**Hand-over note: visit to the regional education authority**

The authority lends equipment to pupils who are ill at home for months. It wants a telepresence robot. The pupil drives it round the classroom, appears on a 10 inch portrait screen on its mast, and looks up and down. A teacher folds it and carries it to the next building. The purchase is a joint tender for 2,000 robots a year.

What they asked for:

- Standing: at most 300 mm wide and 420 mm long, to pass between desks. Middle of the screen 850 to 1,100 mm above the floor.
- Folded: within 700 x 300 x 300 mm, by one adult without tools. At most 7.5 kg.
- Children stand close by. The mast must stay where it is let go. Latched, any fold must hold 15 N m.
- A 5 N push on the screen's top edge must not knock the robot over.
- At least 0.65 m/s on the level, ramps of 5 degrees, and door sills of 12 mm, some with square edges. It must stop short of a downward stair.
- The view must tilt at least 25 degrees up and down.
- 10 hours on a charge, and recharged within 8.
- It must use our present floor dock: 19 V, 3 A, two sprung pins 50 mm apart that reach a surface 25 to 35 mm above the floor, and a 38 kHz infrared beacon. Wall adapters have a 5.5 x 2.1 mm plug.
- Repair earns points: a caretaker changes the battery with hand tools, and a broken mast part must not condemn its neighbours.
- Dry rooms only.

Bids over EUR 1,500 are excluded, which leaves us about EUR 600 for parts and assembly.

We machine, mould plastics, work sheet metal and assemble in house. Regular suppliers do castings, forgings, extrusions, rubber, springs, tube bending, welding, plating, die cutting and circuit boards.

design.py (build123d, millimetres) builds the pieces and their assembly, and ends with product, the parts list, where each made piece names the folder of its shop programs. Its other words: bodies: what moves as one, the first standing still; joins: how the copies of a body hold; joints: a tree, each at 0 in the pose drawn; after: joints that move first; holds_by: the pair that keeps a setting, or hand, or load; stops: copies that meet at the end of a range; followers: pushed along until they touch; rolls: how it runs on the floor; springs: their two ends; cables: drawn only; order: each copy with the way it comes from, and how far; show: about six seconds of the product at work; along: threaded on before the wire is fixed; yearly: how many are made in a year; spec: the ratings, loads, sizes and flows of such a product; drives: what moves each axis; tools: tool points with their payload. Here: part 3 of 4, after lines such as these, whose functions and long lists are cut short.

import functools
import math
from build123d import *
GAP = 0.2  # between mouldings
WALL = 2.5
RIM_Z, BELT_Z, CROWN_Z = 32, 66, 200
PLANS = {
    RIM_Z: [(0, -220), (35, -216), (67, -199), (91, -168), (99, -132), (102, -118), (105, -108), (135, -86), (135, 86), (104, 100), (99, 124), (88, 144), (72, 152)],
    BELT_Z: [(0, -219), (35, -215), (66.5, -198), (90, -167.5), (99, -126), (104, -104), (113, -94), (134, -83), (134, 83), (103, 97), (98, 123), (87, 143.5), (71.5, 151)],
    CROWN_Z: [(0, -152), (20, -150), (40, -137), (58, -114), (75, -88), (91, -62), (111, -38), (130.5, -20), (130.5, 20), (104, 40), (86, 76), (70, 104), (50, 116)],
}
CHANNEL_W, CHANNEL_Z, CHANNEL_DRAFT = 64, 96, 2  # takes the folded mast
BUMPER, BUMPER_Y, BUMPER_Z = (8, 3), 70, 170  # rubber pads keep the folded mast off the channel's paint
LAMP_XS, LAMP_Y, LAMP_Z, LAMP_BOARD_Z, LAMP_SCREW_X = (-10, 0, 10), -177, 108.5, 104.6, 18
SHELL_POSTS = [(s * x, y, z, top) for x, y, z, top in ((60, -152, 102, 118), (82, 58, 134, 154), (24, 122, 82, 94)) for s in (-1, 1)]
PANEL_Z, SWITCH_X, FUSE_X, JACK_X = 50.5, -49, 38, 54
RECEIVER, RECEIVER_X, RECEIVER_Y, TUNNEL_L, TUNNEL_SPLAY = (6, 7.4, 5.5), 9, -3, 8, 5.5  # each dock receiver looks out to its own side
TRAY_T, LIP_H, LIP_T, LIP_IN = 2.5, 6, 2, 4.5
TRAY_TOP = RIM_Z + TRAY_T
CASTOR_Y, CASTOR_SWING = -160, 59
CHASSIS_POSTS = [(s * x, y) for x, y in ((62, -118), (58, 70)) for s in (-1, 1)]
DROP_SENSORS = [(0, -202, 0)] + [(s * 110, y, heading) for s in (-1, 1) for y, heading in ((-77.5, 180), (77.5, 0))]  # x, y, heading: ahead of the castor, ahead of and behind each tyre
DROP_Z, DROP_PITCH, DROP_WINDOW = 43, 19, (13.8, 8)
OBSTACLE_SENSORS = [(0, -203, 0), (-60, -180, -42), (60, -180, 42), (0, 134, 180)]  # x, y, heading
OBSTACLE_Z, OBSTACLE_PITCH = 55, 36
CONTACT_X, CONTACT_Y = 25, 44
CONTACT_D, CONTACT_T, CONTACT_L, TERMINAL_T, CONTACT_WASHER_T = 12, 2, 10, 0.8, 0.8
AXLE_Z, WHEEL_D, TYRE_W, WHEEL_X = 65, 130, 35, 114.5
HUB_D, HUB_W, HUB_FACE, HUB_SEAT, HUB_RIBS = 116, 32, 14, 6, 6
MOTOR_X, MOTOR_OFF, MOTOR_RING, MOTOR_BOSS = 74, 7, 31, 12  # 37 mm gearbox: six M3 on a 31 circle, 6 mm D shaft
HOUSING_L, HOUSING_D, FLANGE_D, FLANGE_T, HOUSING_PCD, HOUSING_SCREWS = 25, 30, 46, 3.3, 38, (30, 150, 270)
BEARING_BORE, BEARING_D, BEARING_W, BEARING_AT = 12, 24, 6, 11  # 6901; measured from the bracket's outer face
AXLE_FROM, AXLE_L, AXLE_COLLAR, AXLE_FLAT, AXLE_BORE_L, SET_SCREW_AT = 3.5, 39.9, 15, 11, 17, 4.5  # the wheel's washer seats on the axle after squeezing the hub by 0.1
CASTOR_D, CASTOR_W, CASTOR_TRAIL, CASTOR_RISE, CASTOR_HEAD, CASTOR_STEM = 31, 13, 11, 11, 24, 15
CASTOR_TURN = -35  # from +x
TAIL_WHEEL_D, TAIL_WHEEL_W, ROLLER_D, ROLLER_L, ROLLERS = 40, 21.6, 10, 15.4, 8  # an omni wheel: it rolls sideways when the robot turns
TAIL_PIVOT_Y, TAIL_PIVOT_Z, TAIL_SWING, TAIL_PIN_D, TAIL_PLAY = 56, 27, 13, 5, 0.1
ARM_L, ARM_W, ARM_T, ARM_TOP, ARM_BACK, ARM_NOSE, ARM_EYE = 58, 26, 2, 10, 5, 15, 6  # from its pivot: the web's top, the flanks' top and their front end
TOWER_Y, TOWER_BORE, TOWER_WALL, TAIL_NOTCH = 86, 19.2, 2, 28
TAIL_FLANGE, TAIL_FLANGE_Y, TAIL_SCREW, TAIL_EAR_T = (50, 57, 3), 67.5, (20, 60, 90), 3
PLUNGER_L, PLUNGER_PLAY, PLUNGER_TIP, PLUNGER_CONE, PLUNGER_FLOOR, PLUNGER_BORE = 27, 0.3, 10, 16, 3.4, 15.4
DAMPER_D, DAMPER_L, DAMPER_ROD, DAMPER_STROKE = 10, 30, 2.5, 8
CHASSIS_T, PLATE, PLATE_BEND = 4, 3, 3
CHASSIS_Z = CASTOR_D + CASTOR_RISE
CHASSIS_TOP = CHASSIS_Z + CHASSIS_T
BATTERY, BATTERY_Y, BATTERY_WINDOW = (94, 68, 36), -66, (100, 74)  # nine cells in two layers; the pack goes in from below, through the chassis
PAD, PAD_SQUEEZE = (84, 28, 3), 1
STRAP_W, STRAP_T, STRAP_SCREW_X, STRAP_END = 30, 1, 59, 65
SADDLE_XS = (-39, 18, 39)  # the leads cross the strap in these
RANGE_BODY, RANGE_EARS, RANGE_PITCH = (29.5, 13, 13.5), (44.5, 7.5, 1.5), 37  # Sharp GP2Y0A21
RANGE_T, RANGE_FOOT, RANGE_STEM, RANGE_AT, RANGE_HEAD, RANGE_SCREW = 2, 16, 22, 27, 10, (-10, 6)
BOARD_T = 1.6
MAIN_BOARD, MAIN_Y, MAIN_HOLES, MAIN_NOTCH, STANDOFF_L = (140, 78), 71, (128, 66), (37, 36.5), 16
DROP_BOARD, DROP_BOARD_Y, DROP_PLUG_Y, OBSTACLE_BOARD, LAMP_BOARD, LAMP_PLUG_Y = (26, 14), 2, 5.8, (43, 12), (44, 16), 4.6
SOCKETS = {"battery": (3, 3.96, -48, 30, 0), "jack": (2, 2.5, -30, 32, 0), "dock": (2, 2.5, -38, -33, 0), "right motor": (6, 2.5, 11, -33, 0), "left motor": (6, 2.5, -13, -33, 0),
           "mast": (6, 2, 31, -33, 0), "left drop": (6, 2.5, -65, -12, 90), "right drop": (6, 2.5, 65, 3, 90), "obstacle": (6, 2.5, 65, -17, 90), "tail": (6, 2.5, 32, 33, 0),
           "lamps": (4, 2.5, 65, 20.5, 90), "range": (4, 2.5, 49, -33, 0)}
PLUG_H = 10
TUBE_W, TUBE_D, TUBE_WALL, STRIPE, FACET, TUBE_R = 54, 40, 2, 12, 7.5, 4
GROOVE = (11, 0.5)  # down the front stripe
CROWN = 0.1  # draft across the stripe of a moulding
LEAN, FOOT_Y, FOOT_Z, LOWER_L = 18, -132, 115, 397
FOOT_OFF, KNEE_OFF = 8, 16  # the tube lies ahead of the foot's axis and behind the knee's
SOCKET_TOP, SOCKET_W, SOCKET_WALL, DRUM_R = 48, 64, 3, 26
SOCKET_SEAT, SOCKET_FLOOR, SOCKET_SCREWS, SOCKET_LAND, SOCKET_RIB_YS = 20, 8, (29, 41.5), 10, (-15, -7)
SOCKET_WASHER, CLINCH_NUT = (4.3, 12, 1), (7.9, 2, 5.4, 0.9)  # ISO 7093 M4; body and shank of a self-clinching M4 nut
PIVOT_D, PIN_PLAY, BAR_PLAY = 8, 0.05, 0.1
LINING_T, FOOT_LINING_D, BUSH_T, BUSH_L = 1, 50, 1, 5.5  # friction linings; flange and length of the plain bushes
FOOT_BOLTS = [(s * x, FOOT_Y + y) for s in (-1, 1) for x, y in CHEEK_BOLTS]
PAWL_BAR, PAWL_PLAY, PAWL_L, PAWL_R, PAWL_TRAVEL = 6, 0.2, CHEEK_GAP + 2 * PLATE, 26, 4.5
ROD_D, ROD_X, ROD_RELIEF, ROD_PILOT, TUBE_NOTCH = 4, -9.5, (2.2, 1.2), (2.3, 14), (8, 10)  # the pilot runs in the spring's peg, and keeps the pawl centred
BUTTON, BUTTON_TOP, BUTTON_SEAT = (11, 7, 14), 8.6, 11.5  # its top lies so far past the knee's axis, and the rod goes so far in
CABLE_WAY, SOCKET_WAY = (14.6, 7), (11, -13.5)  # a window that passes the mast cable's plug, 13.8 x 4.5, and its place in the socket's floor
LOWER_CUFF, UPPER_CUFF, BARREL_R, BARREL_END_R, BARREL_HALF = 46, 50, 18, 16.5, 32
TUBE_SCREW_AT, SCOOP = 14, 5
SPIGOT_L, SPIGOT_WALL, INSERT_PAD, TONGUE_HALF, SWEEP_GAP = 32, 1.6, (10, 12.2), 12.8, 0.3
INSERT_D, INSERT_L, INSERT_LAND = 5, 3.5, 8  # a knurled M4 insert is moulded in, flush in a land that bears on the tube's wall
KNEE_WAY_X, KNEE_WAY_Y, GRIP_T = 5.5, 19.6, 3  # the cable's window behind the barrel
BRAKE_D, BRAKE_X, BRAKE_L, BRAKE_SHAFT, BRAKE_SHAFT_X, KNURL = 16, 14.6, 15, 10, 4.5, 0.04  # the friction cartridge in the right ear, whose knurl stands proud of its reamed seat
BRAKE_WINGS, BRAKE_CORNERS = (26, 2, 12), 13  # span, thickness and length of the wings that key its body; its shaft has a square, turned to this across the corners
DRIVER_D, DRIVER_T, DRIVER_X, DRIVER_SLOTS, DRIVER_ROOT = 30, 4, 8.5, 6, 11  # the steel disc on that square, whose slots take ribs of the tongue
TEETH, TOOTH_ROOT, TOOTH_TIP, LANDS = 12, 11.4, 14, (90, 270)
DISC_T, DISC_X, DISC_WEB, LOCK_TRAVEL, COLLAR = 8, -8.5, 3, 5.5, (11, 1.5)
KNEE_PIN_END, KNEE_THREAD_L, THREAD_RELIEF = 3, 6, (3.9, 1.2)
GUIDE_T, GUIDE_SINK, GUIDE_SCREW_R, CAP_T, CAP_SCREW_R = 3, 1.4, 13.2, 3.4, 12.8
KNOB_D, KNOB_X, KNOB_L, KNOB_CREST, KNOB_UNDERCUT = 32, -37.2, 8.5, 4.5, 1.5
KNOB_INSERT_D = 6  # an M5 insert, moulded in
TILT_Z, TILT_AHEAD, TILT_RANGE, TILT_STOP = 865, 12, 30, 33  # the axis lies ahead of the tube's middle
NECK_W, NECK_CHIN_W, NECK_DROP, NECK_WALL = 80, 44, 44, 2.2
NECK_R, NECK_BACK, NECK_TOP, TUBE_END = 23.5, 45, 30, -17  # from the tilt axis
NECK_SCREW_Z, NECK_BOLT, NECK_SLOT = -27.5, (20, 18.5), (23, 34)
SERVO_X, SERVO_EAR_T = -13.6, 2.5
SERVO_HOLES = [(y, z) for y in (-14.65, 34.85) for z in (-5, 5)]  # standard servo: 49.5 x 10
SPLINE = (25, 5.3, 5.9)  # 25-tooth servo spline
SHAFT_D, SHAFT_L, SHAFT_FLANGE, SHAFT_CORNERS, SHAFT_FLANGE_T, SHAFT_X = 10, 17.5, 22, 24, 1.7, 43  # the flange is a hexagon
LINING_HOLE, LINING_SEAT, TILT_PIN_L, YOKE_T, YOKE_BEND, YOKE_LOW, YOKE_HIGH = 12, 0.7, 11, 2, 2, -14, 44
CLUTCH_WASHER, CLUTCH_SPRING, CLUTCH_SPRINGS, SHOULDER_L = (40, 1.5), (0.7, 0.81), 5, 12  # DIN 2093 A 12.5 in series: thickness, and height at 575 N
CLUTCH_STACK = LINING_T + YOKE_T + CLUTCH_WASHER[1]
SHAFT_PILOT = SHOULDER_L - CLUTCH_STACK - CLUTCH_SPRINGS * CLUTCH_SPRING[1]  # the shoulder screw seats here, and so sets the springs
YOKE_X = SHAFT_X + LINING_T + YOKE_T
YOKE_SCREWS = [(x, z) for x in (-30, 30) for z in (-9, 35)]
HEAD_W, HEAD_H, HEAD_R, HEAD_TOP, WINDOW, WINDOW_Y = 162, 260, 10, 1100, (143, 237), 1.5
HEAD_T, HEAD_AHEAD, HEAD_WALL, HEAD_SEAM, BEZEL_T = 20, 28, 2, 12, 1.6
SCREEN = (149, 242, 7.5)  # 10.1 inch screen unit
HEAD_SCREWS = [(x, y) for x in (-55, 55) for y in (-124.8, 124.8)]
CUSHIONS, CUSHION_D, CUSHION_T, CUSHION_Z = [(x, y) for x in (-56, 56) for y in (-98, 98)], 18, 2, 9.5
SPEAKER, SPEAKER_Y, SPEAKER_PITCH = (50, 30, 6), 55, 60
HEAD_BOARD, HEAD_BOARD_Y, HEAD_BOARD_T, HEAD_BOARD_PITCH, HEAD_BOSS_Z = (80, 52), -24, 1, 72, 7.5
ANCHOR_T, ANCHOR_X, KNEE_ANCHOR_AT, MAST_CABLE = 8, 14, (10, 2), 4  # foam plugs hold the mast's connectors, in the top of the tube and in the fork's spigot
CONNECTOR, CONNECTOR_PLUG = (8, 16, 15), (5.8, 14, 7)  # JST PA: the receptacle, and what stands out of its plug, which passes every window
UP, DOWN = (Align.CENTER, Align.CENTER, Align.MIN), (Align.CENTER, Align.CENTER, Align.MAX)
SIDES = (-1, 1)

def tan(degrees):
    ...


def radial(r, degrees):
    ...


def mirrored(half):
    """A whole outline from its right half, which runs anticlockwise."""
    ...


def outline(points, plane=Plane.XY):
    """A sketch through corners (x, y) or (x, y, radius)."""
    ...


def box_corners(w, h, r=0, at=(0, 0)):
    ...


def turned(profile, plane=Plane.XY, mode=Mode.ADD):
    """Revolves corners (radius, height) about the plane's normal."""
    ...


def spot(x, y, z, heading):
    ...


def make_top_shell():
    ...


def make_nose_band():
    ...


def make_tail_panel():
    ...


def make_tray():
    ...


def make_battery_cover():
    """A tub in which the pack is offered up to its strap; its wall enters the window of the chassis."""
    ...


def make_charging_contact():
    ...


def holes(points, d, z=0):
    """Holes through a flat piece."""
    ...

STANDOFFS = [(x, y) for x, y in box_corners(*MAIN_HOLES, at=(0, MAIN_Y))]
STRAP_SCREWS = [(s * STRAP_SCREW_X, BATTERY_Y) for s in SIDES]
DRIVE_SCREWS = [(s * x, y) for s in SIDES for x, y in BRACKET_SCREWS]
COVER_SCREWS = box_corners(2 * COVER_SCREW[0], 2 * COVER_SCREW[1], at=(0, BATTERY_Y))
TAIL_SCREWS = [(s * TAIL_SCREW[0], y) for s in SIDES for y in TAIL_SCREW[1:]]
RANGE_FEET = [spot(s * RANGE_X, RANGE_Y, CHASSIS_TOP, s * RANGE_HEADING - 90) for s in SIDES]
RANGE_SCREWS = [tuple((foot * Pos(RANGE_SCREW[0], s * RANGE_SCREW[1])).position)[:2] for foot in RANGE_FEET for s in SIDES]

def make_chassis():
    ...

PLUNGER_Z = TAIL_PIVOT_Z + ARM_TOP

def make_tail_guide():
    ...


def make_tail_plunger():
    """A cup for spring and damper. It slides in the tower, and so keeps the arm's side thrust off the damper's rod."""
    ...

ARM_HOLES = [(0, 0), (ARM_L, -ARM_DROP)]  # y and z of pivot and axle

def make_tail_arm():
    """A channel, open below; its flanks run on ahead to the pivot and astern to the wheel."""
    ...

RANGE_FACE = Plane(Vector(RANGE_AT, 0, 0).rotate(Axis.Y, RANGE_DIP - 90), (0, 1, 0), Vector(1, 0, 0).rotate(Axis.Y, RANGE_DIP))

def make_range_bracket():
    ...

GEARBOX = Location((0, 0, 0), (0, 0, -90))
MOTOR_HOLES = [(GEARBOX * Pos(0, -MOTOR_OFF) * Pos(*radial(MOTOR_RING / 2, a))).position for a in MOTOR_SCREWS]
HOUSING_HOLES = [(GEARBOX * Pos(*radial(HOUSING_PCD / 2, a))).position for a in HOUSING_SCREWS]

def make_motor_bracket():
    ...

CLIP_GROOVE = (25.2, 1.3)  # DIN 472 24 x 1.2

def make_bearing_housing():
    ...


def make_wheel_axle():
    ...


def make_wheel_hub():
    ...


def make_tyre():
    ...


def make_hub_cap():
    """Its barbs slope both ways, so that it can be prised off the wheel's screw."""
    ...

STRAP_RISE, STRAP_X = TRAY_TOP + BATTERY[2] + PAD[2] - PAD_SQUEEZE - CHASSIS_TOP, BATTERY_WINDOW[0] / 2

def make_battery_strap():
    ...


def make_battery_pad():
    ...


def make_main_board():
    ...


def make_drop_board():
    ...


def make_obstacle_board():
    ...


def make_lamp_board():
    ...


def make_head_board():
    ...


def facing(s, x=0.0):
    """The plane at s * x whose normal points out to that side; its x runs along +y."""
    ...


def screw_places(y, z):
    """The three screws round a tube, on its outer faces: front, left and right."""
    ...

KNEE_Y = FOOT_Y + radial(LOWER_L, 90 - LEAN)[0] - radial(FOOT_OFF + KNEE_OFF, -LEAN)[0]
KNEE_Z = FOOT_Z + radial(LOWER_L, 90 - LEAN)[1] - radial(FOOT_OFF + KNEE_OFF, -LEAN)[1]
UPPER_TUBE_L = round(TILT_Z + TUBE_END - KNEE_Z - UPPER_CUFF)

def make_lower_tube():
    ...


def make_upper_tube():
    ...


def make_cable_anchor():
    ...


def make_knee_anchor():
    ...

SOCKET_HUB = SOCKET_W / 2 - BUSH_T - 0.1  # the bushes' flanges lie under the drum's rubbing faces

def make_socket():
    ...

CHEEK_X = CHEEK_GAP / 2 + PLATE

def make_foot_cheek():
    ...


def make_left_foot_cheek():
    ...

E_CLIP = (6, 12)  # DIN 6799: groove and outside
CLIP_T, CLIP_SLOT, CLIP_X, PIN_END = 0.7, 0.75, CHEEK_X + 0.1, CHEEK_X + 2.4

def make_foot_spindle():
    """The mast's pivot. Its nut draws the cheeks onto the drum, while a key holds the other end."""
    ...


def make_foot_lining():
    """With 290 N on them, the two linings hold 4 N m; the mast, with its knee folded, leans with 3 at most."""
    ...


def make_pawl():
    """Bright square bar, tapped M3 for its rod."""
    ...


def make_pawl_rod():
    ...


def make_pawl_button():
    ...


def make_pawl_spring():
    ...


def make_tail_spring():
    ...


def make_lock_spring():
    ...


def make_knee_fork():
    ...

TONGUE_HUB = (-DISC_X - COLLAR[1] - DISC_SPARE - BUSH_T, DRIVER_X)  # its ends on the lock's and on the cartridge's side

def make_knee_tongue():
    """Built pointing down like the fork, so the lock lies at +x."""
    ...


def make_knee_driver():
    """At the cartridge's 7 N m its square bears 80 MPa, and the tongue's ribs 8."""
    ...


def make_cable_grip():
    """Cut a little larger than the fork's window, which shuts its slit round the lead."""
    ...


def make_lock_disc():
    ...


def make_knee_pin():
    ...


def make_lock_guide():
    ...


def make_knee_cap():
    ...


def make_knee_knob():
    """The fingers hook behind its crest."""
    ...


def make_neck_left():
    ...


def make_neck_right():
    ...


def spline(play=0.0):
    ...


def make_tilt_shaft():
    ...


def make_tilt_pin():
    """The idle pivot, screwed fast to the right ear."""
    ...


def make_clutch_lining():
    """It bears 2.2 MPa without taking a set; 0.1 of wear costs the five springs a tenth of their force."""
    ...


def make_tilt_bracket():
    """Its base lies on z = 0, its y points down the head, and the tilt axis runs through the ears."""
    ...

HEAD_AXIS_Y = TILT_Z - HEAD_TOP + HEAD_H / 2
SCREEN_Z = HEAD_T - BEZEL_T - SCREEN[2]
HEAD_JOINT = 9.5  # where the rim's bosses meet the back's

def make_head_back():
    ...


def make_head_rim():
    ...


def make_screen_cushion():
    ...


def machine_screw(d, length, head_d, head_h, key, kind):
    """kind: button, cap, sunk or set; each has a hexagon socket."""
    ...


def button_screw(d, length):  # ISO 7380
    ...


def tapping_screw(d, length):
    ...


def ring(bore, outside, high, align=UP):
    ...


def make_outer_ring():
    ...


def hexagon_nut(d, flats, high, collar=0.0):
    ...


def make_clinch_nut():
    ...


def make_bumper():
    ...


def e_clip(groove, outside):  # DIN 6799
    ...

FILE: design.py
def make_circlip():  # DIN 472 24 x 1.2
    with BuildPart() as clip:
        with BuildSketch():
            Circle(CLIP_GROOVE[0] / 2)
            with Locations((0, 0.5)):
                Circle(10.4, mode=Mode.SUBTRACT)
            with Locations((-3.6, 9.7), (3.6, 9.7)):
                Circle(2)
                Circle(1, mode=Mode.SUBTRACT)
            Rectangle(3.4, BEARING_D, align=(Align.CENTER, Align.MIN), mode=Mode.SUBTRACT)
        extrude(amount=1.2)
    return clip.part


def flanged_bush(bore, length, flange):
    slide = bore / 2 + 0.025  # E10, as pressed in
    with BuildPart() as bush:
        turned([(slide, BUSH_T - length), (bore / 2 + 0.55, BUSH_T - length), (bore / 2 + 1, BUSH_T - length + 0.8), (bore / 2 + 1, 0), (flange / 2, 0), (flange / 2, BUSH_T), (bore / 2 + 0.3, BUSH_T), (slide, BUSH_T - 0.3)])
    return bush.part


FOOT_WASHER_T, FOOT_SPRING, FOOT_SPRINGS = 1.6, (0.5, 0.6), 3  # DIN 2093 B 12.5 in series: thickness, and height as set
LARGE_WASHER = (5.3, 15, 1.2)  # ISO 7093 M5


def disc_spring(thick, high):
    with BuildPart() as spring:
        turned([(6.25, 0), (6.25, thick), (3.1, high), (3.1, high - thick)])
    return spring.part


def make_shoulder_screw():  # ISO 7379
    with BuildPart() as screw:
        turned([(0, -SHOULDER_L - 9.5), (2, -SHOULDER_L - 9.5), (2.5, -SHOULDER_L - 9), (2.5, -SHOULDER_L), (2.985, -SHOULDER_L), (2.985, 0), (5, 0), (5, 4.1), (4.6, 4.5), (0, 4.5)])
        with BuildSketch(Plane.XY.offset(4.5)):
            RegularPolygon(1.5, 6, major_radius=False)
        extrude(amount=-2.5, mode=Mode.SUBTRACT)
    return screw.part


def make_brake_body():
    """The knee's friction cartridge; its knurl is drawn smooth"""
    span, thick, long = BRAKE_WINGS
    with BuildPart() as body:
        r = BRAKE_D / 2 + KNURL
        turned([(0, 0), (r - 0.5, 0), (r, 0.5), (r, BRAKE_L - 1), (r + 1, BRAKE_L - 1), (r + 1, BRAKE_L), (0, BRAKE_L)])
        with Locations((0, 0, BRAKE_L)):
            Box(span, thick, long, align=DOWN)
        Cylinder(BRAKE_SHAFT / 2 + KNURL, BRAKE_L - 1, align=UP, mode=Mode.SUBTRACT)
    return body.part


def make_brake_shaft():
    r, tip, square = (BRAKE_SHAFT - PIN_PLAY) / 2, BRAKE_SHAFT_X - BRAKE_X, DRIVER_X + 0.1 - BRAKE_X
    with BuildPart() as shaft:
        turned([(0, tip), (r - 0.5, tip), (r, tip + 0.8), (r, square), (BRAKE_CORNERS / 2 - 0.4, square), (BRAKE_CORNERS / 2, square + 0.4), (BRAKE_CORNERS / 2, -0.2), (r, -0.2), (r, BRAKE_L - 1.05), (0, BRAKE_L - 1.05)])
        Box(BRAKE_SHAFT, BRAKE_SHAFT, 2 * BRAKE_L, mode=Mode.INTERSECT)
    return shaft.part


def make_mast_connector():
    """A latched pair; the plug points along +z."""
    with BuildPart() as connector:
        with Locations((0, 0, (ANCHOR_T - CONNECTOR[2]) / 2)):
            Box(*CONNECTOR, align=UP)
        with Locations((0, 0, (ANCHOR_T + CONNECTOR[2]) / 2)):
            Box(*CONNECTOR_PLUG, align=UP)
    return connector.part


def make_range_sensor():
    """It looks along +z; its plug points to +y."""
    wide, high, deep = RANGE_BODY
    with BuildPart() as sensor:
        Box(wide, high, deep - 6.3, align=UP)
        Box(wide - 0.5, 8.4, deep - 2, align=UP)
        with Locations((-10, 0), (8, 0)):  # lenses
            Cylinder(3.6, deep, align=UP)
        with BuildSketch():
            SlotOverall(*RANGE_EARS[:2])
        extrude(amount=RANGE_EARS[2])
        with Locations((0, high / 2)):
            Box(10, 6, 5, align=(Align.CENTER, Align.MIN, Align.MIN))
        holes([(s * RANGE_PITCH / 2, 0) for s in SIDES], 3.2)
    return sensor.part


GEARS_L, CAN_L, ENCODER_L, MOTOR_SHAFT_L = 24, 30.8, 13, 21
MOTOR_PLUG = (-21, -MOTOR_OFF, -GEARS_L - CAN_L - ENCODER_L / 2)
GEARBOX_TAPS = [(radial(MOTOR_RING / 2, a)[0], radial(MOTOR_RING / 2, a)[1] - MOTOR_OFF) for a in range(30, 360, 60)]


def make_gear_motor():
    with BuildPart() as motor:
        with Locations((0, -MOTOR_OFF, 0)):
            Cylinder(18.5, GEARS_L, align=DOWN)
            Cylinder(17.25, GEARS_L + CAN_L, align=DOWN)
            Cylinder(16.5, GEARS_L + CAN_L + ENCODER_L, align=DOWN)  # cap over the Hall encoder
        with Locations(MOTOR_PLUG):
            Box(8, 15, 6, align=(Align.MIN, Align.CENTER, Align.CENTER))
        with Locations(*GEARBOX_TAPS):
            Cylinder(1.5, 3.8, align=DOWN, mode=Mode.SUBTRACT)
        Cylinder(MOTOR_BOSS / 2, 6, align=UP)
        Cylinder(3.03, 12, mode=Mode.SUBTRACT)
    return motor.part


def make_motor_shaft():
    with BuildPart() as shaft:
        turned([(0, -5.9), (3, -5.9), (3, MOTOR_SHAFT_L - 0.5), (2.5, MOTOR_SHAFT_L), (0, MOTOR_SHAFT_L)])
        with Locations((0, 2.5, MOTOR_SHAFT_L - 12)):
            Box(6, 6, 12, align=(Align.CENTER, Align.MIN, Align.MIN), mode=Mode.SUBTRACT)
    return shaft.part


def make_castor_head():
    with BuildPart() as head:
        turned([(0, -6.8), (5, -6.8), (5, -5.2), (3.5, -5.2), (3.5, -3.4), (CASTOR_HEAD / 2, -3.4), (CASTOR_HEAD / 2, 0, 1.5), (4, 0), (4, CASTOR_STEM - 0.8), (3.2, CASTOR_STEM), (0, CASTOR_STEM)])
    return head.part


def make_castor_fork():
    top, axle, gap, sheet = -3.5, -CASTOR_RISE - CASTOR_D / 2, CASTOR_W + 2, 1.5
    with BuildPart() as fork:
        with BuildSketch(Plane.XY.offset(top)):
            Circle(CASTOR_HEAD / 2)
            Rectangle(18, gap + 2 * sheet)
            Circle(3.6, mode=Mode.SUBTRACT)
        extrude(amount=-sheet)
        for s in SIDES:
            extrude(outline([(-9, top), (-5, top - 10, 6), (CASTOR_TRAIL - 2.5, axle - 4.6, 3.5), (CASTOR_TRAIL + 5.2, axle - 4.6, 4), (CASTOR_TRAIL + 2, top - 6, 4), (9, top)], Plane.XZ.offset(s * (gap + sheet) / 2)), sheet / 2, both=True)
        head = gap / 2 + sheet
        turned([(0, -head - 1), (2.8, -head - 1, 0.8), (2.8, 0.5 - head), (2, 0.5 - head), (2, head - 0.5), (2.8, head - 0.5), (2.8, head + 1, 0.8), (0, head + 1)], Plane.XZ.shift_origin((CASTOR_TRAIL, 0, axle)))
    return fork.part


def make_castor_wheel():
    d, w = CASTOR_D, CASTOR_W / 2
    with BuildPart() as tyre:
        turned([(d / 2 - 3, -w), (d / 2, -w, 2.4), (d / 2, w, 2.4), (d / 2 - 3, w), (d / 2 - 3, w - 1), (d / 2 - 5.2, w - 1), (d / 2 - 5.2, w - 2), (4.5, w - 2), (4.5, w + 0.8), (2.1, w + 0.8), (2.1, -w - 0.8), (4.5, -w - 0.8), (4.5, 2 - w), (d / 2 - 5.2, 2 - w), (d / 2 - 5.2, 1 - w), (d / 2 - 3, 1 - w)])
    return tyre.part


def make_castor_rim():
    return ring(CASTOR_D - 10.4, CASTOR_D - 6, 1)


# The tail wheel's rollers stand in two rows, each with its axis tangent to the rim
ROLLER_SEATS = [Rot(0, 0, k * 360 / ROLLERS) * Location(((TAIL_WHEEL_D - ROLLER_D) / 2, 0, SIDES[k % 2] * ROLLER_D / 2), (90, 0, 0)) for k in range(ROLLERS)]


def make_tail_wheel():
    with BuildPart() as wheel:
        Cylinder(TAIL_WHEEL_D / 2 - 1.5, 2 * ROLLER_D - 3)
        with Locations(*ROLLER_SEATS):
            Box(ROLLER_D + 0.6, ROLLER_D + 0.6, ROLLER_L + 0.4, mode=Mode.SUBTRACT)
            Cylinder(1, ROLLER_L + 2)
        Cylinder(TAIL_PIN_D, TAIL_WHEEL_W)
        Cylinder((TAIL_PIN_D + TAIL_PLAY) / 2, TAIL_WHEEL_W, mode=Mode.SUBTRACT)
    return wheel.part


def make_tail_roller():
    r, half = TAIL_WHEEL_D / 2, ROLLER_L / 2
    end = math.sqrt(r**2 - half**2) - r + ROLLER_D / 2
    with BuildPart() as roller:
        with BuildSketch(Plane.XZ):
            with BuildLine():
                Polyline((end, half), (1.05, half), (1.05, -half), (end, -half))
                ThreePointArc((end, -half), (ROLLER_D / 2, 0), (end, half))
            make_face()
        revolve(axis=Axis.Z)
    return roller.part


TAIL_CLIP, TAIL_GROOVE = (4, 9), ARM_W + 0.3  # DIN 6799: groove and outside; from the pin's head


def make_tail_pin():
    r, groove, end = (TAIL_PIN_D - PIN_PLAY) / 2, TAIL_CLIP[0] / 2, TAIL_GROOVE + 2.2
    with BuildPart() as pin:
        turned([(0, -end), (r - 0.5, -end), (r, 0.5 - end), (r, -TAIL_GROOVE - CLIP_SLOT), (groove, -TAIL_GROOVE - CLIP_SLOT), (groove, -TAIL_GROOVE), (r, -TAIL_GROOVE), (r, 0), (4, 0), (4, 1.5), (0, 1.5)])
    return pin.part


def make_damper_body():
    with BuildPart() as body:
        turned([(0, DAMPER_L), (DAMPER_D / 2 - 0.4, DAMPER_L), (DAMPER_D / 2, DAMPER_L - 0.4), (DAMPER_D / 2, 0), (DAMPER_ROD / 2 + 0.03, 0), (DAMPER_ROD / 2 + 0.03, 2 * DAMPER_STROKE + 0.2), (0, 2 * DAMPER_STROKE + 0.2)])
    return body.part


def make_damper_rod():
    with BuildPart() as rod:
        Cylinder(DAMPER_ROD / 2, 2 * DAMPER_STROKE, align=UP)
    return rod.part


SERVO_CASE, SERVO_UP, SERVO_DOWN, SERVO_NOSE, SERVO_COLLAR = (40.4, 20), 10, 26.7, 10.1, 11.6


def make_servo_case():
    middle = SERVO_CASE[0] / 2 - SERVO_NOSE
    with BuildPart() as case:
        extrude(outline(box_corners(*SERVO_CASE, 1, (middle, 0)), Plane.XY.offset(SERVO_UP)), -SERVO_UP - SERVO_DOWN)
        extrude(outline(box_corners(54.5, SERVO_CASE[1], 1.6, (middle, 0))), SERVO_EAR_T)
        holes(SERVO_HOLES, 3.6)
        Cylinder(6.5, SERVO_COLLAR, align=UP)
        with Locations((0, 0, SERVO_COLLAR)):
            Hole(SPLINE[2] / 2 + 0.05, 2)
    return case.part


def make_servo_output():
    with BuildPart() as output:
        with Locations((0, 0, SERVO_COLLAR - 1.95)):
            Cylinder(SPLINE[2] / 2, 1.9, align=UP)
        extrude(outline(spline(), Plane.XY.offset(SERVO_COLLAR - 0.05)), 3.85)
    return output.part


PACK_PLUG = (10.2, 5.2, 13.7)  # XT30
PACK_SOCKET = Location((-12, BATTERY[1] / 2 - 9, BATTERY[2] - 6))


def make_battery_plug(grip=0.0):
    with BuildPart() as plug_body:
        w, h = (PACK_PLUG[0] - grip) / 2, (PACK_PLUG[1] - grip) / 2
        extrude(outline([(-w, -h), (w - 1.5, -h), (w, 1.5 - h), (w, h - 1.5), (w - 1.5, h), (-w, h)]), PACK_PLUG[2])
    return plug_body.part


def make_battery():
    with BuildPart() as pack:
        extrude(outline(box_corners(BATTERY[0], BATTERY[2], 6, (0, BATTERY[2] / 2)), Plane.XZ), BATTERY[1] / 2, both=True)
        add(PACK_SOCKET * make_battery_plug(grip=0.05), mode=Mode.SUBTRACT)
    return pack.part


def make_switch_body():
    with BuildPart() as body:
        turned([(0, -14), (9.9, -14), (9.9, 0), (11.5, 0), (11.5, 2, 1), (0, 2)])
        for s in SIDES:  # sprung wings
            extrude(outline([(s * 9, -WALL), (s * 10.7, -WALL), (s * 9.7, -13), (s * 9, -13)], Plane.XZ), 2.5, both=True)
        Sphere(8.4, mode=Mode.SUBTRACT)
        with Locations((0, -3.5, -14), (0, 3.5, -14)):
            Box(4.8, 0.8, 8, align=DOWN)
    return body.part


def make_switch_rocker():
    with BuildPart() as rocker:
        Sphere(8.3)
        extrude(outline([(-9, -5), (9, -5), (9, 5), (0, 1.8), (-9, 1.8)], Plane.YZ), 9, both=True, mode=Mode.INTERSECT)
    return rocker.part


JACK_L, FUSE_L, TAG_L = 14, 24, 4.5


def panel_part(length, mouth):
    """A jack or fuse holder with an M12 neck and two solder tags."""
    with BuildPart() as body:
        turned([(0, -length), (6, -length), (6, 0), (6.9, 0), (6.9, 1.5), (6.4, 2), *mouth])
        with Locations((0, -3.5, -length), (0, 3.5, -length)):
            Box(2.4, 0.5, TAG_L, align=DOWN)
    return body.part


def make_jack():
    return panel_part(JACK_L, [(3.15, 2), (3.15, -8), (1, -8), (1, 1), (0, 1)])


def make_fuse_holder():
    return panel_part(FUSE_L, [(5, 2), (5, 3.5), (4.5, 4), (0, 4)])

def make_dock_receiver():
    with BuildPart() as receiver:
        Box(*RECEIVER, align=DOWN)
        with Locations((0, 0, -RECEIVER[2])), GridLocations(2, 0, 3, 1):
            Box(0.5, 0.4, 3, align=DOWN)
    return receiver.part


def make_ring_terminal():
    with BuildPart() as terminal:
        with BuildSketch():
            Circle(4)
            Rectangle(4, 9, align=(Align.CENTER, Align.MAX))
            Circle(2.15, mode=Mode.SUBTRACT)
        extrude(amount=TERMINAL_T)
        with Locations(Location((0, -7, 2), (90, 0, 0))):
            Cylinder(2, 6, align=UP)
    return terminal.part


def make_wire_saddle():
    with BuildPart() as saddle:
        extrude(outline(box_corners(18, 14, 2)), 1.5)
        extrude(outline(mirrored([(8.5, 1), (8.5, 15.5, 3.5)]), Plane.XZ), 2, both=True)
        extrude(outline(mirrored([(7, 1.5), (7, 14, 2)]), Plane.XZ), 2, both=True, mode=Mode.SUBTRACT)
        with Locations((0, 0, 15)):
            Box(0.6, 4, 3, mode=Mode.SUBTRACT)  # the leads are pushed through this slit
    return saddle.part


def plugged_socket(poles, pitch):
    """A shrouded header with its keyed plug."""
    wide = (poles + 1) * pitch
    with BuildPart() as socket:
        Box(wide, 2.3 * pitch, PLUG_H - 3, align=UP)
        Box(wide - 1.6, 1.6 * pitch, PLUG_H, align=UP)
        with Locations((0, -1.15 * pitch, 2)):
            Box(2, 1, PLUG_H - 5, align=UP)
    return socket.part


def make_lamp():  # LED 3
    with BuildPart() as lamp:
        turned([(0, 0), (1.9, 0), (1.9, 1), (1.5, 1), (1.5, 5.15, 1.4), (0, 5.15)])
        with GridLocations(2.54, 0, 2, 1):
            Box(0.5, 0.5, LAMP_Z - LAMP_BOARD_Z, align=DOWN)
    return lamp.part


SCREEN_PORT, CAMERA_Y = (-27, 30), WINDOW_Y + WINDOW[1] / 2 - 5


def make_screen_unit():
    with BuildPart() as unit:
        extrude(outline(box_corners(*SCREEN[:2], 7)), SCREEN[2])
        with Locations(SCREEN_PORT):  # its USB and sound lead plugs in here
            Box(7, 12, 4.5, align=DOWN)
        extrude(outline(box_corners(WINDOW[0] - 4 * GAP, WINDOW[1] - 4 * GAP, 3, (0, WINDOW_Y)), Plane.XY.offset(SCREEN[2])), BEZEL_T - 0.2)  # the touch panel
        for x, d in ((0, 3.5), (-12, 1)):  # camera and microphone
            with Locations((x, CAMERA_Y, SCREEN[2] + BEZEL_T)):
                Hole(d / 2, BEZEL_T)
    return unit.part


def make_speaker():
    """Its mouth is on z = 0 and looks down."""
    with BuildPart() as speaker:
        extrude(outline(box_corners(*SPEAKER[:2], 4)), SPEAKER[2] + 0.5)
        extrude(outline(box_corners(SPEAKER[0] - 6, SPEAKER[1] - 6, 8)), 1.2, mode=Mode.SUBTRACT)
        with BuildSketch(Plane.XY.offset(HEAD_BOSS_Z - HEAD_WALL)):
            SlotCenterToCenter(SPEAKER_PITCH, 7)
        extrude(amount=1)
        holes([(s * SPEAKER_PITCH / 2, 0) for s in SIDES], 2.4)
    return speaker.part


# ---------------------------------------------------------------- places

FLIP = Rot(180, 0, 0)
ENDS = (Location(), FLIP)
FOOT = Location((0, FOOT_Y, FOOT_Z), (-LEAN, 0, 0))
FORK = FOOT * Pos(0, -FOOT_OFF - KNEE_OFF, LOWER_L)
KNEE = Pos(0, KNEE_Y, KNEE_Z)
TONGUE = KNEE * Rot(0, 180, 0)
TILT = Pos(0, KNEE_Y + KNEE_OFF - TILT_AHEAD, KNEE_Z + UPPER_CUFF + UPPER_TUBE_L - TUBE_END)
HEAD = TILT * Pos(0, -HEAD_AHEAD, -HEAD_AXIS_Y) * Rot(90, 0, 0)
SERVO = TILT * facing(-1, -SERVO_X).location
PAWL = FOOT * Pos(ROD_X, 0, PAWL_R)
MAIN = Pos(0, MAIN_Y, CHASSIS_Z + STANDOFF_L)
TAIL_LEAN = math.degrees(math.atan((PLANS[RIM_Z][-1][1] - PLANS[BELT_Z][-1][1]) / (BELT_Z - RIM_Z)))
PANEL = Location(Plane((0, PLANS[RIM_Z][-1][1] - (PANEL_Z - RIM_Z) * tan(TAIL_LEAN), PANEL_Z), (-1, 0, 0), (0, *radial(1, TAIL_LEAN))))
HALVES = [Rot(0, 0, 180), Location()]  # left and right
DRIVES = [half * Location(Plane.YZ.offset(MOTOR_X + PLATE)) * Pos(0, AXLE_Z) for half in HALVES]
SHAFTS = [drive * GEARBOX for drive in DRIVES]
BEARINGS = [shaft * Pos(0, 0, BEARING_AT + z) for shaft in SHAFTS for z in (BEARING_W, 0)]
WHEELS = [shaft * Pos(0, 0, WHEEL_X - MOTOR_X - PLATE) for shaft in SHAFTS]
CASTOR = spot(0, CASTOR_Y, CHASSIS_Z, CASTOR_TURN)
CASTOR_AXLE = CASTOR * Location((CASTOR_TRAIL, 0, -CASTOR_RISE - CASTOR_D / 2), (90, 0, 0))
ARM = Pos(0, TAIL_PIVOT_Y, TAIL_PIVOT_Z)
ARM_PINS = [ARM * Pos(0, y, z) * facing(1).location for y, z in ARM_HOLES]
TAIL_WHEEL = ARM_PINS[1] * Rot(0, 0, -90)
PLUNGER = Pos(0, TOWER_Y, PLUNGER_Z)
CUP = PLUNGER * Pos(0, 0, PLUNGER_FLOOR)
BUMPERS = [half * Pos(CHANNEL_W / 2 + (BUMPER_Z - CHANNEL_Z) * tan(CHANNEL_DRAFT), s * BUMPER_Y, BUMPER_Z) * Rot(0, 90 + CHANNEL_DRAFT, 0) for s, half in zip(SIDES, HALVES)]
DROPS = [spot(x, y, DROP_Z, heading) for x, y, heading in DROP_SENSORS]
OBSTACLES = [spot(x, y, OBSTACLE_Z, heading) for x, y, heading in OBSTACLE_SENSORS]
RANGES = [foot * RANGE_FACE.location for foot in RANGE_FEET]
LAMPS = Pos(0, LAMP_Y, LAMP_BOARD_Z - BOARD_T)
LINK = HEAD * Pos(0, HEAD_BOARD_Y, HEAD_BOSS_Z)
PLUGS = {name: MAIN * spot(x, y, BOARD_T, turn) for name, (poles, pitch, x, y, turn) in SOCKETS.items()}
CLUTCH = TILT * facing(-1, SHAFT_X).location
EARS = [TILT * facing(s, YOKE_X).location for s in SIDES]
CUFF_SCREWS = [FORK * p for p in screw_places(KNEE_OFF, -LOWER_CUFF - TUBE_SCREW_AT)] + [KNEE * p for p in screw_places(KNEE_OFF, UPPER_CUFF + TUBE_SCREW_AT)]
SPINDLE = Location(Plane.YZ) * Pos(FOOT_Y, FOOT_Z)
UPPER_TUBE = KNEE * Pos(0, KNEE_OFF, UPPER_CUFF)
ANCHOR = UPPER_TUBE * Pos(0, 0, UPPER_TUBE_L - ANCHOR_T - 16)  # under the neck's screws
KNEE_ANCHOR = FORK * Pos(0, KNEE_OFF, 2 - LOWER_CUFF - SPIGOT_L)
CONNECTORS = [KNEE_ANCHOR * Pos(*KNEE_ANCHOR_AT), ANCHOR * Pos(ANCHOR_X, 0, ANCHOR_T) * FLIP]  # both plugs belong to the knee's lead
SOCKET_BOLTS = [FOOT * Location((0, TUBE_D / 2 - FOOT_OFF, z), (-90, 0, 0)) for z in SOCKET_SCREWS]  # on the tube's back
GRIP = FORK * Pos(KNEE_WAY_X, KNEE_WAY_Y + CABLE_WAY[1] / 2)
CONTACTS = [Pos(s * CONTACT_X, CONTACT_Y, RIM_Z) for s in SIDES]
TERMINAL_Z = TRAY_T  # on the stud's shoulder, so that no plastic lies in the contact
PACK = Pos(0, BATTERY_Y, TRAY_TOP)


def up(z):
    return Pos(0, 0, z)


def pair(place, pitch, z):
    return [place * Pos(s * pitch / 2, 0, z) for s in SIDES]


def spring_stack(place, high, count):
    """An odd number of disc springs in series: the first stands on its rim, and the last turns its bore to the nut or head."""
    return [place * up((k + k % 2) * high) * ENDS[k % 2] for k in range(count)]


def on_knee(s, x):
    return FORK * facing(s, x).location


def at(place, x=0.0, y=0.0, z=0.0):
    return [round(v, 2) for v in (place * Pos(x, y, z)).position]


def way(place, x=0.0, y=0.0, z=1.0):
    return [round(v, 4) for v in (place * Pos(x, y, z)).position - place.position]


if __name__ == "__main__":
    tyre, hub, hub_cap, axle, housing, motor_bracket = make_tyre(), make_wheel_hub(), make_hub_cap(), make_wheel_axle(), make_bearing_housing(), make_motor_bracket()
    motor, motor_shaft, roller, circlip = make_gear_motor(), make_motor_shaft(), make_tail_roller(), make_circlip()
    drop_board, obstacle_board, contact, terminal, lamp = make_drop_board(), make_obstacle_board(), make_charging_contact(), make_ring_terminal(), make_lamp()
    range_bracket, range_sensor, cushion = make_range_bracket(), make_range_sensor(), make_screen_cushion()
    bush, tilt_bush = flanged_bush(PIVOT_D, BUSH_L, 15), flanged_bush(SHAFT_D, 7, 18)
    small_screw, long_screw, servo_screw, shell_screw = (tapping_screw(*size) for size in ((2.2, 6.5), (2.2, 9.5), (2.9, 9.5), (3.5, 13)))
    m3x6, m4x6, m4x8, m5x10, m6x12 = (button_screw(*size) for size in ((3, 6), (4, 6), (4, 8), (5, 10), (6, 12)))
    sunk_screw, set_screw = machine_screw(3, 6, 6.7, 1.86, 2, "sunk"), machine_screw(3, 5, 3, 0, 1.5, "set")
    assembly = Compound(children=[
        Location() * make_tray(),  # Tray-1
        Location() * make_top_shell(),  # Top shell-1
        *[place * make_bumper() for place in BUMPERS],  # Bumper
        Location() * make_nose_band(),  # Nose band-1
        PANEL * make_tail_panel(),  # Tail panel-1
        *[Pos(x, y, z - WALL) * FLIP * shell_screw for x, y, z, top in SHELL_POSTS],  # Shell screw
        up(CHASSIS_Z) * make_chassis(),  # Chassis-1
        *[Pos(x, y, CHASSIS_TOP) * shell_screw for x, y in CHASSIS_POSTS],  # Chassis screw
        *[half * up(CHASSIS_Z - PLATE) * motor_bracket for half in HALVES],  # Motor bracket
        *[Pos(x, y, CHASSIS_Z - PLATE) * FLIP * m4x8 for x, y in DRIVE_SCREWS],  # Bracket screw
        *[place * up(-PLATE) * motor for place in SHAFTS],  # Gear motor
        *[place * up(-PLATE) * motor_shaft for place in SHAFTS],  # Motor shaft
        *[place * Pos(p) * sunk_screw for place in DRIVES for p in MOTOR_HOLES],  # Motor screw
        *[place * housing for place in SHAFTS],  # Bearing housing
        *[place * Pos(p) * up(FLANGE_T) * m3x6 for place in DRIVES for p in HOUSING_HOLES],  # Housing screw
        *[place * make_outer_ring() for place in BEARINGS],  # Bearing outer ring
        *[place * ring(BEARING_BORE, 15.8, BEARING_W) for place in BEARINGS],  # Bearing inner ring
        *[place * up(BEARING_AT - 1.25) * circlip for place in SHAFTS],  # Circlip
        *[place * up(AXLE_FROM) * axle for place in SHAFTS],  # Wheel axle
        *[place * Location((0, AXLE_COLLAR / 2, AXLE_FROM + SET_SCREW_AT), (-90, 0, 0)) * set_screw for place in SHAFTS],  # Set screw
        *[place * hub for place in WHEELS],  # Wheel hub
        *[place * tyre for place in WHEELS],  # Tyre
        *[place * up(HUB_SEAT) * ring(*LARGE_WASHER) for place in WHEELS],  # Wheel washer
        *[place * up(HUB_SEAT + LARGE_WASHER[2]) * m5x10 for place in WHEELS],  # Wheel screw
        *[place * up(HUB_FACE) * hub_cap for place in WHEELS],  # Hub cap
        CASTOR * make_castor_head(),  # Castor head-1
        CASTOR * make_castor_fork(),  # Castor fork-1
        CASTOR_AXLE * make_castor_wheel(),  # Castor wheel-1
        *[CASTOR_AXLE * side * up(CASTOR_W / 2 - 1) * make_castor_rim() for side in ENDS],  # Castor rim
        ARM * make_tail_arm(),  # Tail arm-1
        TAIL_WHEEL * make_tail_wheel(),  # Tail wheel-1
        *[TAIL_WHEEL * seat * roller for seat in ROLLER_SEATS],  # Tail roller
        *[place * up(ARM_W / 2) * make_tail_pin() for place in ARM_PINS],  # Tail pin
        *[place * Rot(0, 0, 90) * FLIP * up(TAIL_GROOVE - ARM_W / 2 + 0.02) * e_clip(*TAIL_CLIP) for place in ARM_PINS],  # Tail clip
        PLUNGER * make_tail_plunger(),  # Tail plunger-1
        CUP * make_tail_spring(),  # Tail spring-1
        CUP * up(DAMPER_STROKE) * make_damper_body(),  # Damper body-1
        CUP * make_damper_rod(),  # Damper rod-1
        Pos(0, TOWER_Y, CHASSIS_TOP) * make_tail_guide(),  # Tail guide-1
        *[Pos(x, y, CHASSIS_TOP + TAIL_FLANGE[2]) * m3x6 for x, y in TAIL_SCREWS],  # Tail guide screw
        Pos(0, CASTOR_Y, CHASSIS_TOP) * hexagon_nut(8, 13, 6.8, 2.4),  # Castor nut-1
        Pos(0, BATTERY_Y, RIM_Z) * make_battery_cover(),  # Battery cover-1
        *[Pos(x, y, CHASSIS_Z - WALL) * FLIP * m3x6 for x, y in COVER_SCREWS],  # Cover screw
        Pos(0, BATTERY_Y, CHASSIS_TOP + STRAP_RISE - PAD[2]) * make_battery_pad(),  # Battery pad-1
        PACK * make_battery(),  # Battery-1
        PACK * PACK_SOCKET * make_battery_plug(),  # Battery plug-1
        Pos(0, BATTERY_Y, CHASSIS_TOP) * make_battery_strap(),  # Battery strap-1
        *[Pos(x, y, CHASSIS_TOP + STRAP_T) * m3x6 for x, y in STRAP_SCREWS],  # Strap screw
        *[Pos(x, BATTERY_Y, CHASSIS_TOP + STRAP_RISE + STRAP_T) * make_wire_saddle() for x in SADDLE_XS],  # Wire saddle
        *[Pos(x, y, CHASSIS_Z) * ring(3, 4.2, STANDOFF_L) for x, y in STANDOFFS],  # Standoff
        MAIN * make_main_board(),  # Main board-1
        *[Pos(x, y, CHASSIS_Z + STANDOFF_L + BOARD_T) * m3x6 for x, y in STANDOFFS],  # Board screw
        PLUGS["battery"] * plugged_socket(3, 3.96),  # Battery socket-1
        PLUGS["mast"] * plugged_socket(6, 2),  # Mast socket-1
        *[PLUGS[name] * plugged_socket(2, 2.5) for name in ("jack", "dock")],  # Two-pole socket
        *[PLUGS[name] * plugged_socket(4, 2.5) for name in ("lamps", "range")],  # Four-pole socket
        *[PLUGS[name] * plugged_socket(6, 2.5) for name in SOCKETS if SOCKETS[name][:2] == (6, 2.5)],  # Six-pole socket
        *[place * range_bracket for place in RANGE_FEET],  # Range bracket
        *[place * range_sensor for place in RANGES],  # Range sensor
        *[p * m3x6 for place in RANGES for p in pair(place, RANGE_PITCH, RANGE_EARS[2])],  # Range screw
        *[Pos(x, y, CHASSIS_TOP + RANGE_T) * m3x6 for x, y in RANGE_SCREWS],  # Range bracket screw
        *[place * drop_board for place in DROPS],  # Drop board
        *[place * obstacle_board for place in OBSTACLES],  # Obstacle board
        *[p * small_screw for places, pitch in ((DROPS, DROP_PITCH), (OBSTACLES, OBSTACLE_PITCH)) for place in places for p in pair(place, pitch, BOARD_T)],  # Sensor screw
        LAMPS * make_lamp_board(),  # Lamp board-1
        *[Pos(x, LAMP_Y, LAMP_Z) * lamp for x in LAMP_XS],  # Lamp
        *[p * FLIP * small_screw for p in pair(LAMPS, 2 * LAMP_SCREW_X, 0)],  # Lamp screw
        *[place * contact for place in CONTACTS],  # Charging contact
        *[place * up(TERMINAL_Z) * terminal for place in CONTACTS],  # Ring terminal
        *[place * up(TERMINAL_Z + TERMINAL_T) * ring(4.3, 9, CONTACT_WASHER_T) for place in CONTACTS],  # Contact washer
        *[place * up(TERMINAL_Z + TERMINAL_T + CONTACT_WASHER_T) * hexagon_nut(4, 7, 3.5, 1.5) for place in CONTACTS],  # Contact nut
        PANEL * Pos(-SWITCH_X, 0) * make_switch_body(),  # Switch body-1
        PANEL * Pos(-SWITCH_X, 0) * make_switch_rocker(),  # Switch rocker-1
        PANEL * Pos(-FUSE_X, 0) * make_fuse_holder(),  # Fuse holder-1
        PANEL * Pos(-JACK_X, 0) * make_jack(),  # Jack-1
        *[PANEL * spot(-x, 0, -WALL - 3, 30) * hexagon_nut(12, 14, 3) for x in (FUSE_X, JACK_X)],  # Panel nut
        *[p * make_dock_receiver() for p in pair(PANEL * Pos(0, RECEIVER_Y), 2 * RECEIVER_X, -TUNNEL_L)],  # Dock receiver
        Pos(0, FOOT_Y, CHASSIS_TOP) * make_left_foot_cheek(),  # Left foot cheek-1
        Pos(0, FOOT_Y, CHASSIS_TOP) * make_foot_cheek(),  # Foot cheek-1
        *[Pos(x, y, CHASSIS_TOP + PLATE) * m4x8 for x, y in FOOT_BOLTS],  # Foot bolt
        *[SPINDLE * up(s * (SOCKET_W + LINING_T) / 2 - LINING_T / 2) * make_foot_lining() for s in SIDES],  # Foot lining
        SPINDLE * make_foot_spindle(),  # Foot spindle-1
        SPINDLE * up(CHEEK_X) * ring(6.4, 18, FOOT_WASHER_T),  # Foot washer-1
        *[place * disc_spring(*FOOT_SPRING) for place in spring_stack(SPINDLE * up(CHEEK_X + FOOT_WASHER_T), FOOT_SPRING[1], FOOT_SPRINGS)],  # Foot spring
        SPINDLE * up(CHEEK_X + FOOT_WASHER_T + FOOT_SPRINGS * FOOT_SPRING[1]) * hexagon_nut(6, 10, 5.2, 1.8),  # Foot nut-1
        SPINDLE * Rot(0, 0, -90) * FLIP * up(CLIP_X + 0.02) * e_clip(*E_CLIP),  # Foot clip-1
        FOOT * up(PAWL_R) * make_pawl(),  # Pawl-1
        PAWL * up(PAWL_BAR / 2) * make_pawl_rod(),  # Pawl rod-1
        FOOT * Pos(ROD_X, 0, LOWER_L + BUTTON_TOP - BUTTON[2]) * make_pawl_button(),  # Pawl button-1
        FOOT * Pos(ROD_X, 0, SOCKET_FLOOR) * make_pawl_spring(),  # Pawl spring-1
        FOOT * make_socket(),  # Socket-1
        *[FOOT * facing(s, SOCKET_HUB).location * bush for s in SIDES],  # Foot bush
        FOOT * Pos(0, -FOOT_OFF, SOCKET_SEAT) * make_lower_tube(),  # Lower tube-1
        *[place * up(-TUBE_WALL) * FLIP * make_clinch_nut() for place in SOCKET_BOLTS],  # Socket nut
        *[place * up(SOCKET_WALL + CROWN) * ring(*SOCKET_WASHER) for place in SOCKET_BOLTS],  # Socket washer
        *[place * up(SOCKET_WALL + CROWN + SOCKET_WASHER[2]) * m4x8 for place in SOCKET_BOLTS],  # Socket screw
        FORK * make_knee_fork(),  # Knee fork-1
        TONGUE * make_knee_tongue(),  # Knee tongue-1
        TONGUE * facing(1, TONGUE_HUB[0]).location * bush,  # Knee bush-1
        on_knee(1, BRAKE_X) * make_brake_body(),  # Knee brake body-1
        KNEE * facing(1, BRAKE_X).location * make_brake_shaft(),  # Knee brake shaft-1
        KNEE * facing(1, DRIVER_X).location * make_knee_driver(),  # Knee driver-1
        KNEE_ANCHOR * make_knee_anchor(),  # Knee anchor-1
        *[place * make_mast_connector() for place in CONNECTORS],  # Mast connector
        GRIP * make_cable_grip(),  # Cable grip-1
        on_knee(-1, -KNEE_PIN_END) * make_knee_pin(),  # Knee pin-1
        on_knee(-1, -DISC_X) * make_lock_disc(),  # Lock disc-1
        on_knee(-1, DISC_WEB - DISC_X) * make_lock_spring(),  # Lock spring-1
        on_knee(-1, BARREL_HALF) * make_lock_guide(),  # Lock guide-1
        *[on_knee(-1, BARREL_HALF + GUIDE_T - GUIDE_SINK) * Pos(*radial(GUIDE_SCREW_R, a)) * long_screw for a in LANDS],  # Guide screw
        on_knee(-1, -KNOB_X) * make_knee_knob(),  # Knee knob-1
        on_knee(-1, -KNOB_X) * FLIP * ring(5, KNOB_INSERT_D, KNEE_THREAD_L, DOWN),  # Knob insert-1
        on_knee(1, BARREL_HALF) * make_knee_cap(),  # Knee cap-1
        *[on_knee(1, BARREL_HALF + CAP_T - 1.9) * Pos(*radial(CAP_SCREW_R, a)) * small_screw for a in LANDS],  # Cap screw
        *[place * up(-TUBE_WALL) * ring(4, INSERT_D, INSERT_L, DOWN) for place in CUFF_SCREWS],  # Cuff insert
        *[place * up(-GROOVE[1]) * m4x6 for place in CUFF_SCREWS[::3]],  # Front screw
        *[place * m4x6 for k, place in enumerate(CUFF_SCREWS) if k % 3],  # Side screw
        UPPER_TUBE * make_upper_tube(),  # Upper tube-1
        ANCHOR * make_cable_anchor(),  # Cable anchor-1
        TILT * make_neck_left(),  # Neck left-1
        TILT * make_neck_right(),  # Neck right-1
        *[TILT * p * up(NECK_WALL) * tapping_screw(3.5, 6.5) for p in screw_places(TILT_AHEAD, NECK_SCREW_Z)[1:]],  # Neck screw
        TILT * Location((NECK_WALL, *NECK_BOLT), (0, 90, 0)) * servo_screw,  # Neck bolt-1
        SERVO * make_servo_case(),  # Servo case-1
        SERVO * make_servo_output(),  # Servo output-1
        *[SERVO * Pos(*p) * FLIP * servo_screw for p in SERVO_HOLES],  # Servo screw
        *[TILT * facing(s, NECK_W / 2).location * tilt_bush for s in SIDES],  # Tilt bush
        CLUTCH * make_tilt_shaft(),  # Tilt shaft-1
        CLUTCH * make_clutch_lining(),  # Clutch lining-1
        *[place * ring(6.4, *CLUTCH_WASHER) for place in EARS],  # Clutch washer
        *[place * disc_spring(*CLUTCH_SPRING) for place in spring_stack(CLUTCH * up(CLUTCH_STACK), CLUTCH_SPRING[1], CLUTCH_SPRINGS)],  # Clutch spring
        CLUTCH * up(SHOULDER_L - SHAFT_PILOT) * make_shoulder_screw(),  # Clutch screw-1
        EARS[1] * up(-YOKE_T) * make_tilt_pin(),  # Tilt pin-1
        EARS[1] * up(CLUTCH_WASHER[1]) * m6x12,  # Tilt screw-1
        TILT * Location((0, -HEAD_AHEAD, 0), (-90, 0, 0)) * make_tilt_bracket(),  # Tilt bracket-1
        HEAD * make_head_back(),  # Head back-1
        *[HEAD * Pos(x, HEAD_AXIS_Y + z, -YOKE_T) * FLIP * servo_screw for x, z in YOKE_SCREWS],  # Yoke screw
        HEAD * Pos(0, SPEAKER_Y, HEAD_WALL) * make_speaker(),  # Speaker-1
        LINK * make_head_board(),  # Head board-1
        *[p * small_screw for p in pair(HEAD * Pos(0, SPEAKER_Y), SPEAKER_PITCH, HEAD_BOSS_Z + 1) + pair(LINK, HEAD_BOARD_PITCH, HEAD_BOARD_T)],  # Head inner screw
        *[HEAD * Pos(x, y, CUSHION_Z) * cushion for x, y in CUSHIONS],  # Screen cushion
        HEAD * up(SCREEN_Z) * make_screen_unit(),  # Screen unit-1
        HEAD * make_head_rim(),  # Head rim-1
        *[HEAD * Pos(x, y, HEAD_JOINT - HEAD_WALL) * FLIP * long_screw for x, y in HEAD_SCREWS],  # Head screw
    ])


# ---------------------------------------------------------------- product


def made(name, material, finish, **more):
    return {name: {"folder": name.lower().replace(" ", "_"), "material": material, "finish": finish, **more}}


def bought(names, what, **more):
    return {name: {"bought": what, **more} for name in names.split(", ")}


def thread(male, d, pitch, start, end):
    return {"male": male, "d": d, "pitch": pitch, "from": list(start), "to": list(end)}


def copies(name, *numbers):
    """copies("Pin", 3) is the first three; copies("Pin", 2, 4) the second to the fourth."""
    first, last = numbers if len(numbers) == 2 else (1, numbers[0])
    return [f"{name}-{k}" for k in range(first, last + 1)]


def put(names, start=None, travel=20, **more):
    return {"put": names.split(", ") if isinstance(names, str) else names, **({"from": list(start), "travel": travel} if start else {}), **more}


def group(name, *steps):
    return {"group": name, "steps": list(steps)}


ABOVE, BELOW, LEFT, RIGHT, AHEAD, BEHIND = (0, 0, 1), (0, 0, -1), (-1, 0, 0), (1, 0, 0), (0, -1, 0), (0, 1, 0)
ALONG_MAST, MAST_FRONT, MAST_BACK = way(FOOT), way(FOOT, 0, -1, 0), way(FOOT, 0, 1, 0)
BLACK, SILVER, ZINC = "#141414 plastic", "#b4b7bb paint", "zinc steel"
MOTOR = "gear motor 37 mm, 56:1, 12 V, 178 rpm free, 0.45 N m at 140 rpm, Hall encoder"
CASTOR_NAME, OMNI_WHEEL = "swivel castor 31 x 13, stem M8 x 15, 20 kg", "double omni wheel 40 x 20, plain bore 5, 10 kg"
DAMPER = "linear oil damper 10 x 30, stroke 8, 75 N at 20 mm/s inward, self-returning"
SERVO_NAME, SWITCH = "metal-geared digital servo 40 x 20, eyelets in its ears, 6 V, 3.2 N m at 2.3 A stalled", "round rocker switch, hole 20, on-off, 10 A 250 V"
SCREEN_NAME = "10.1 inch touch screen tablet unit with camera, microphone, WLAN and 4G, 5 V 1.5 A"

BRAKE = "friction torque hinge insert 16 x 15 with flange, winged body and 10 mm square shaft, 7 N m both ways"
SHOW_RUN, KNEE_HALF = 350, 120  # with the knee folded so far, the pawl's button is in reach and the head is clear of the floor
STEM = [thread(True, 8, 1.25, (0, 0, 0), (0, 0, CASTOR_STEM))]
BOARD_SOCKETS = ["Battery socket-1", "Mast socket-1", *copies("Two-pole socket", 2), *copies("Four-pole socket", 2), *copies("Six-pole socket", 6)]
WHEEL_PARTS = ("Motor shaft", "Wheel axle", "Set screw", "Wheel hub", "Tyre", "Wheel washer", "Wheel screw", "Hub cap")


def drive_steps(k, out):
    back = [-v for v in out]
    return [
        group(f"housing {k}", put(f"Bearing housing-{k}"), *(put(f"Bearing outer ring-{n}, Bearing inner ring-{n}", back, 30) for n in (2 * k - 1, 2 * k)), put(f"Circlip-{k}", back, 20)),
        group(f"drive {k}", put(f"Motor bracket-{k}"), put(f"Gear motor-{k}, Motor shaft-{k}", back, 70), put(copies("Motor screw", 4 * k - 3, 4 * k), out), put(f"Wheel axle-{k}", out),
              put(f"Set screw-{k}", way(SHAFTS[k - 1], 0, 1, 0)), put(f"@housing {k}", out, 50), put(copies("Housing screw", 3 * k - 2, 3 * k), out)),
        group(f"wheel {k}", put(f"Wheel hub-{k}"), put(f"Tyre-{k}", in_place="poured")),  # the tyre is injected round the hub
    ]


def cuff_steps(inserts):
    """The inserts stand in the mould, and are there before all else"""
    return [put(f"Cuff insert-{k}", way(CUFF_SCREWS[k - 1])) for k in inserts]


BEND, CORE, MOTOR_LEAD = 3.3, 1, 2.6  # diameters of radius in a cable's bends; a signal wire; a sheathed lead of six cores
RUN_Z, HUMP_Z, LOOP_Z, TIER = 78, 85.5, 80, 3.5  # the leads run over the battery, over the motors and over the main board, in two tiers
LANES = (38.5, 41.5, 44.5)  # beside the foot's right cheek
COIL_R, COIL_Z, COIL_PITCH, COIL_TURNS = 13.5, 140, 12, 6  # the retractile length of the knee's lead
SLACK_X, SLACK_Y, SLACK_Z, SLACK_PITCH, SLACK_WAVES = 32, -14, 122, 30, 5  # the spare length of the foot's lead lies in waves in the lower tube, ahead of the pawl's rod


def cable(d, finish, *corners, aside=(0, 0)):
    """A cable along straight runs with round bends. A corner is a point on the base, or a body and a point; a core of a bundle lies aside of them."""
    bodies = [c[0] if len(c) == 2 else "base" for c in corners]
    points = [Vector(*(c[1] if len(c) == 2 else c)) for c in corners]
    runs = [(b - a).normalized() for a, b in zip(points, points[1:])]
    off = Plane((0, 0, 0), z_dir=runs[0]).from_local_coords(Vector(*aside))
    through = [(bodies[0], points[0] + off, runs[0])]
    for body, point, before, after in zip(bodies[1:], points[1:], runs, runs[1:]):
        angle = before.get_angle(after)
        lead = max((BEND * d + off.length) * tan(angle / 2), 1)
        if (point - before * lead + off - through[-1][1]).length > d / 2:
            through.append((body, point - before * lead + off, before))
        off = off.rotate(Axis((0, 0, 0), before.cross(after)), angle) if angle > 0.1 else off
        through.append((body, point + after * lead + off, after))
    through.append((bodies[-1], points[-1] + off, runs[-1]))
    return {"d": d, "finish": finish, "through": [[body, [round(v, 2) for v in point], [round(v, 3) for v in run]] for body, point, run in through]}


def bundle(cores, *corners):
    """Thin cores side by side: supply, ground and signals."""
    return [cable(CORE, finish, *corners, aside=radial(CORE / 2 / math.sin(math.pi / cores), 360 * k / cores)) for k, finish in enumerate((RED, DARK, GREY, GREY)[:cores])]


def plug(name, pole=0.0, high=LOOP_Z):
    """The last two corners of a lead that comes down into a socket of the main board."""
    x, y, z = at(PLUGS[name], pole, 0, PLUG_H)
    return (x, y, high), (x, y, z)


def tag(x, row, depth):
    """A point behind the tail panel, in line with an upper (1) or a lower (-1) solder tag."""
    return tuple(at(PANEL, -x, 3.5 * row, -depth))


def from_obstacle(k, out=10):
    """The first two corners of the lead from an obstacle board's plug."""
    return [tuple(at(OBSTACLES[k], 0, OBSTACLE_BOARD[1] / 2 + y, BOARD_T + 1.6)) for y in (-1, out)]


def from_drop(k, high=20):
    return [tuple(at(DROPS[k], 0, DROP_PLUG_Y, BOARD_T + z)) for z in (4.3, high)]
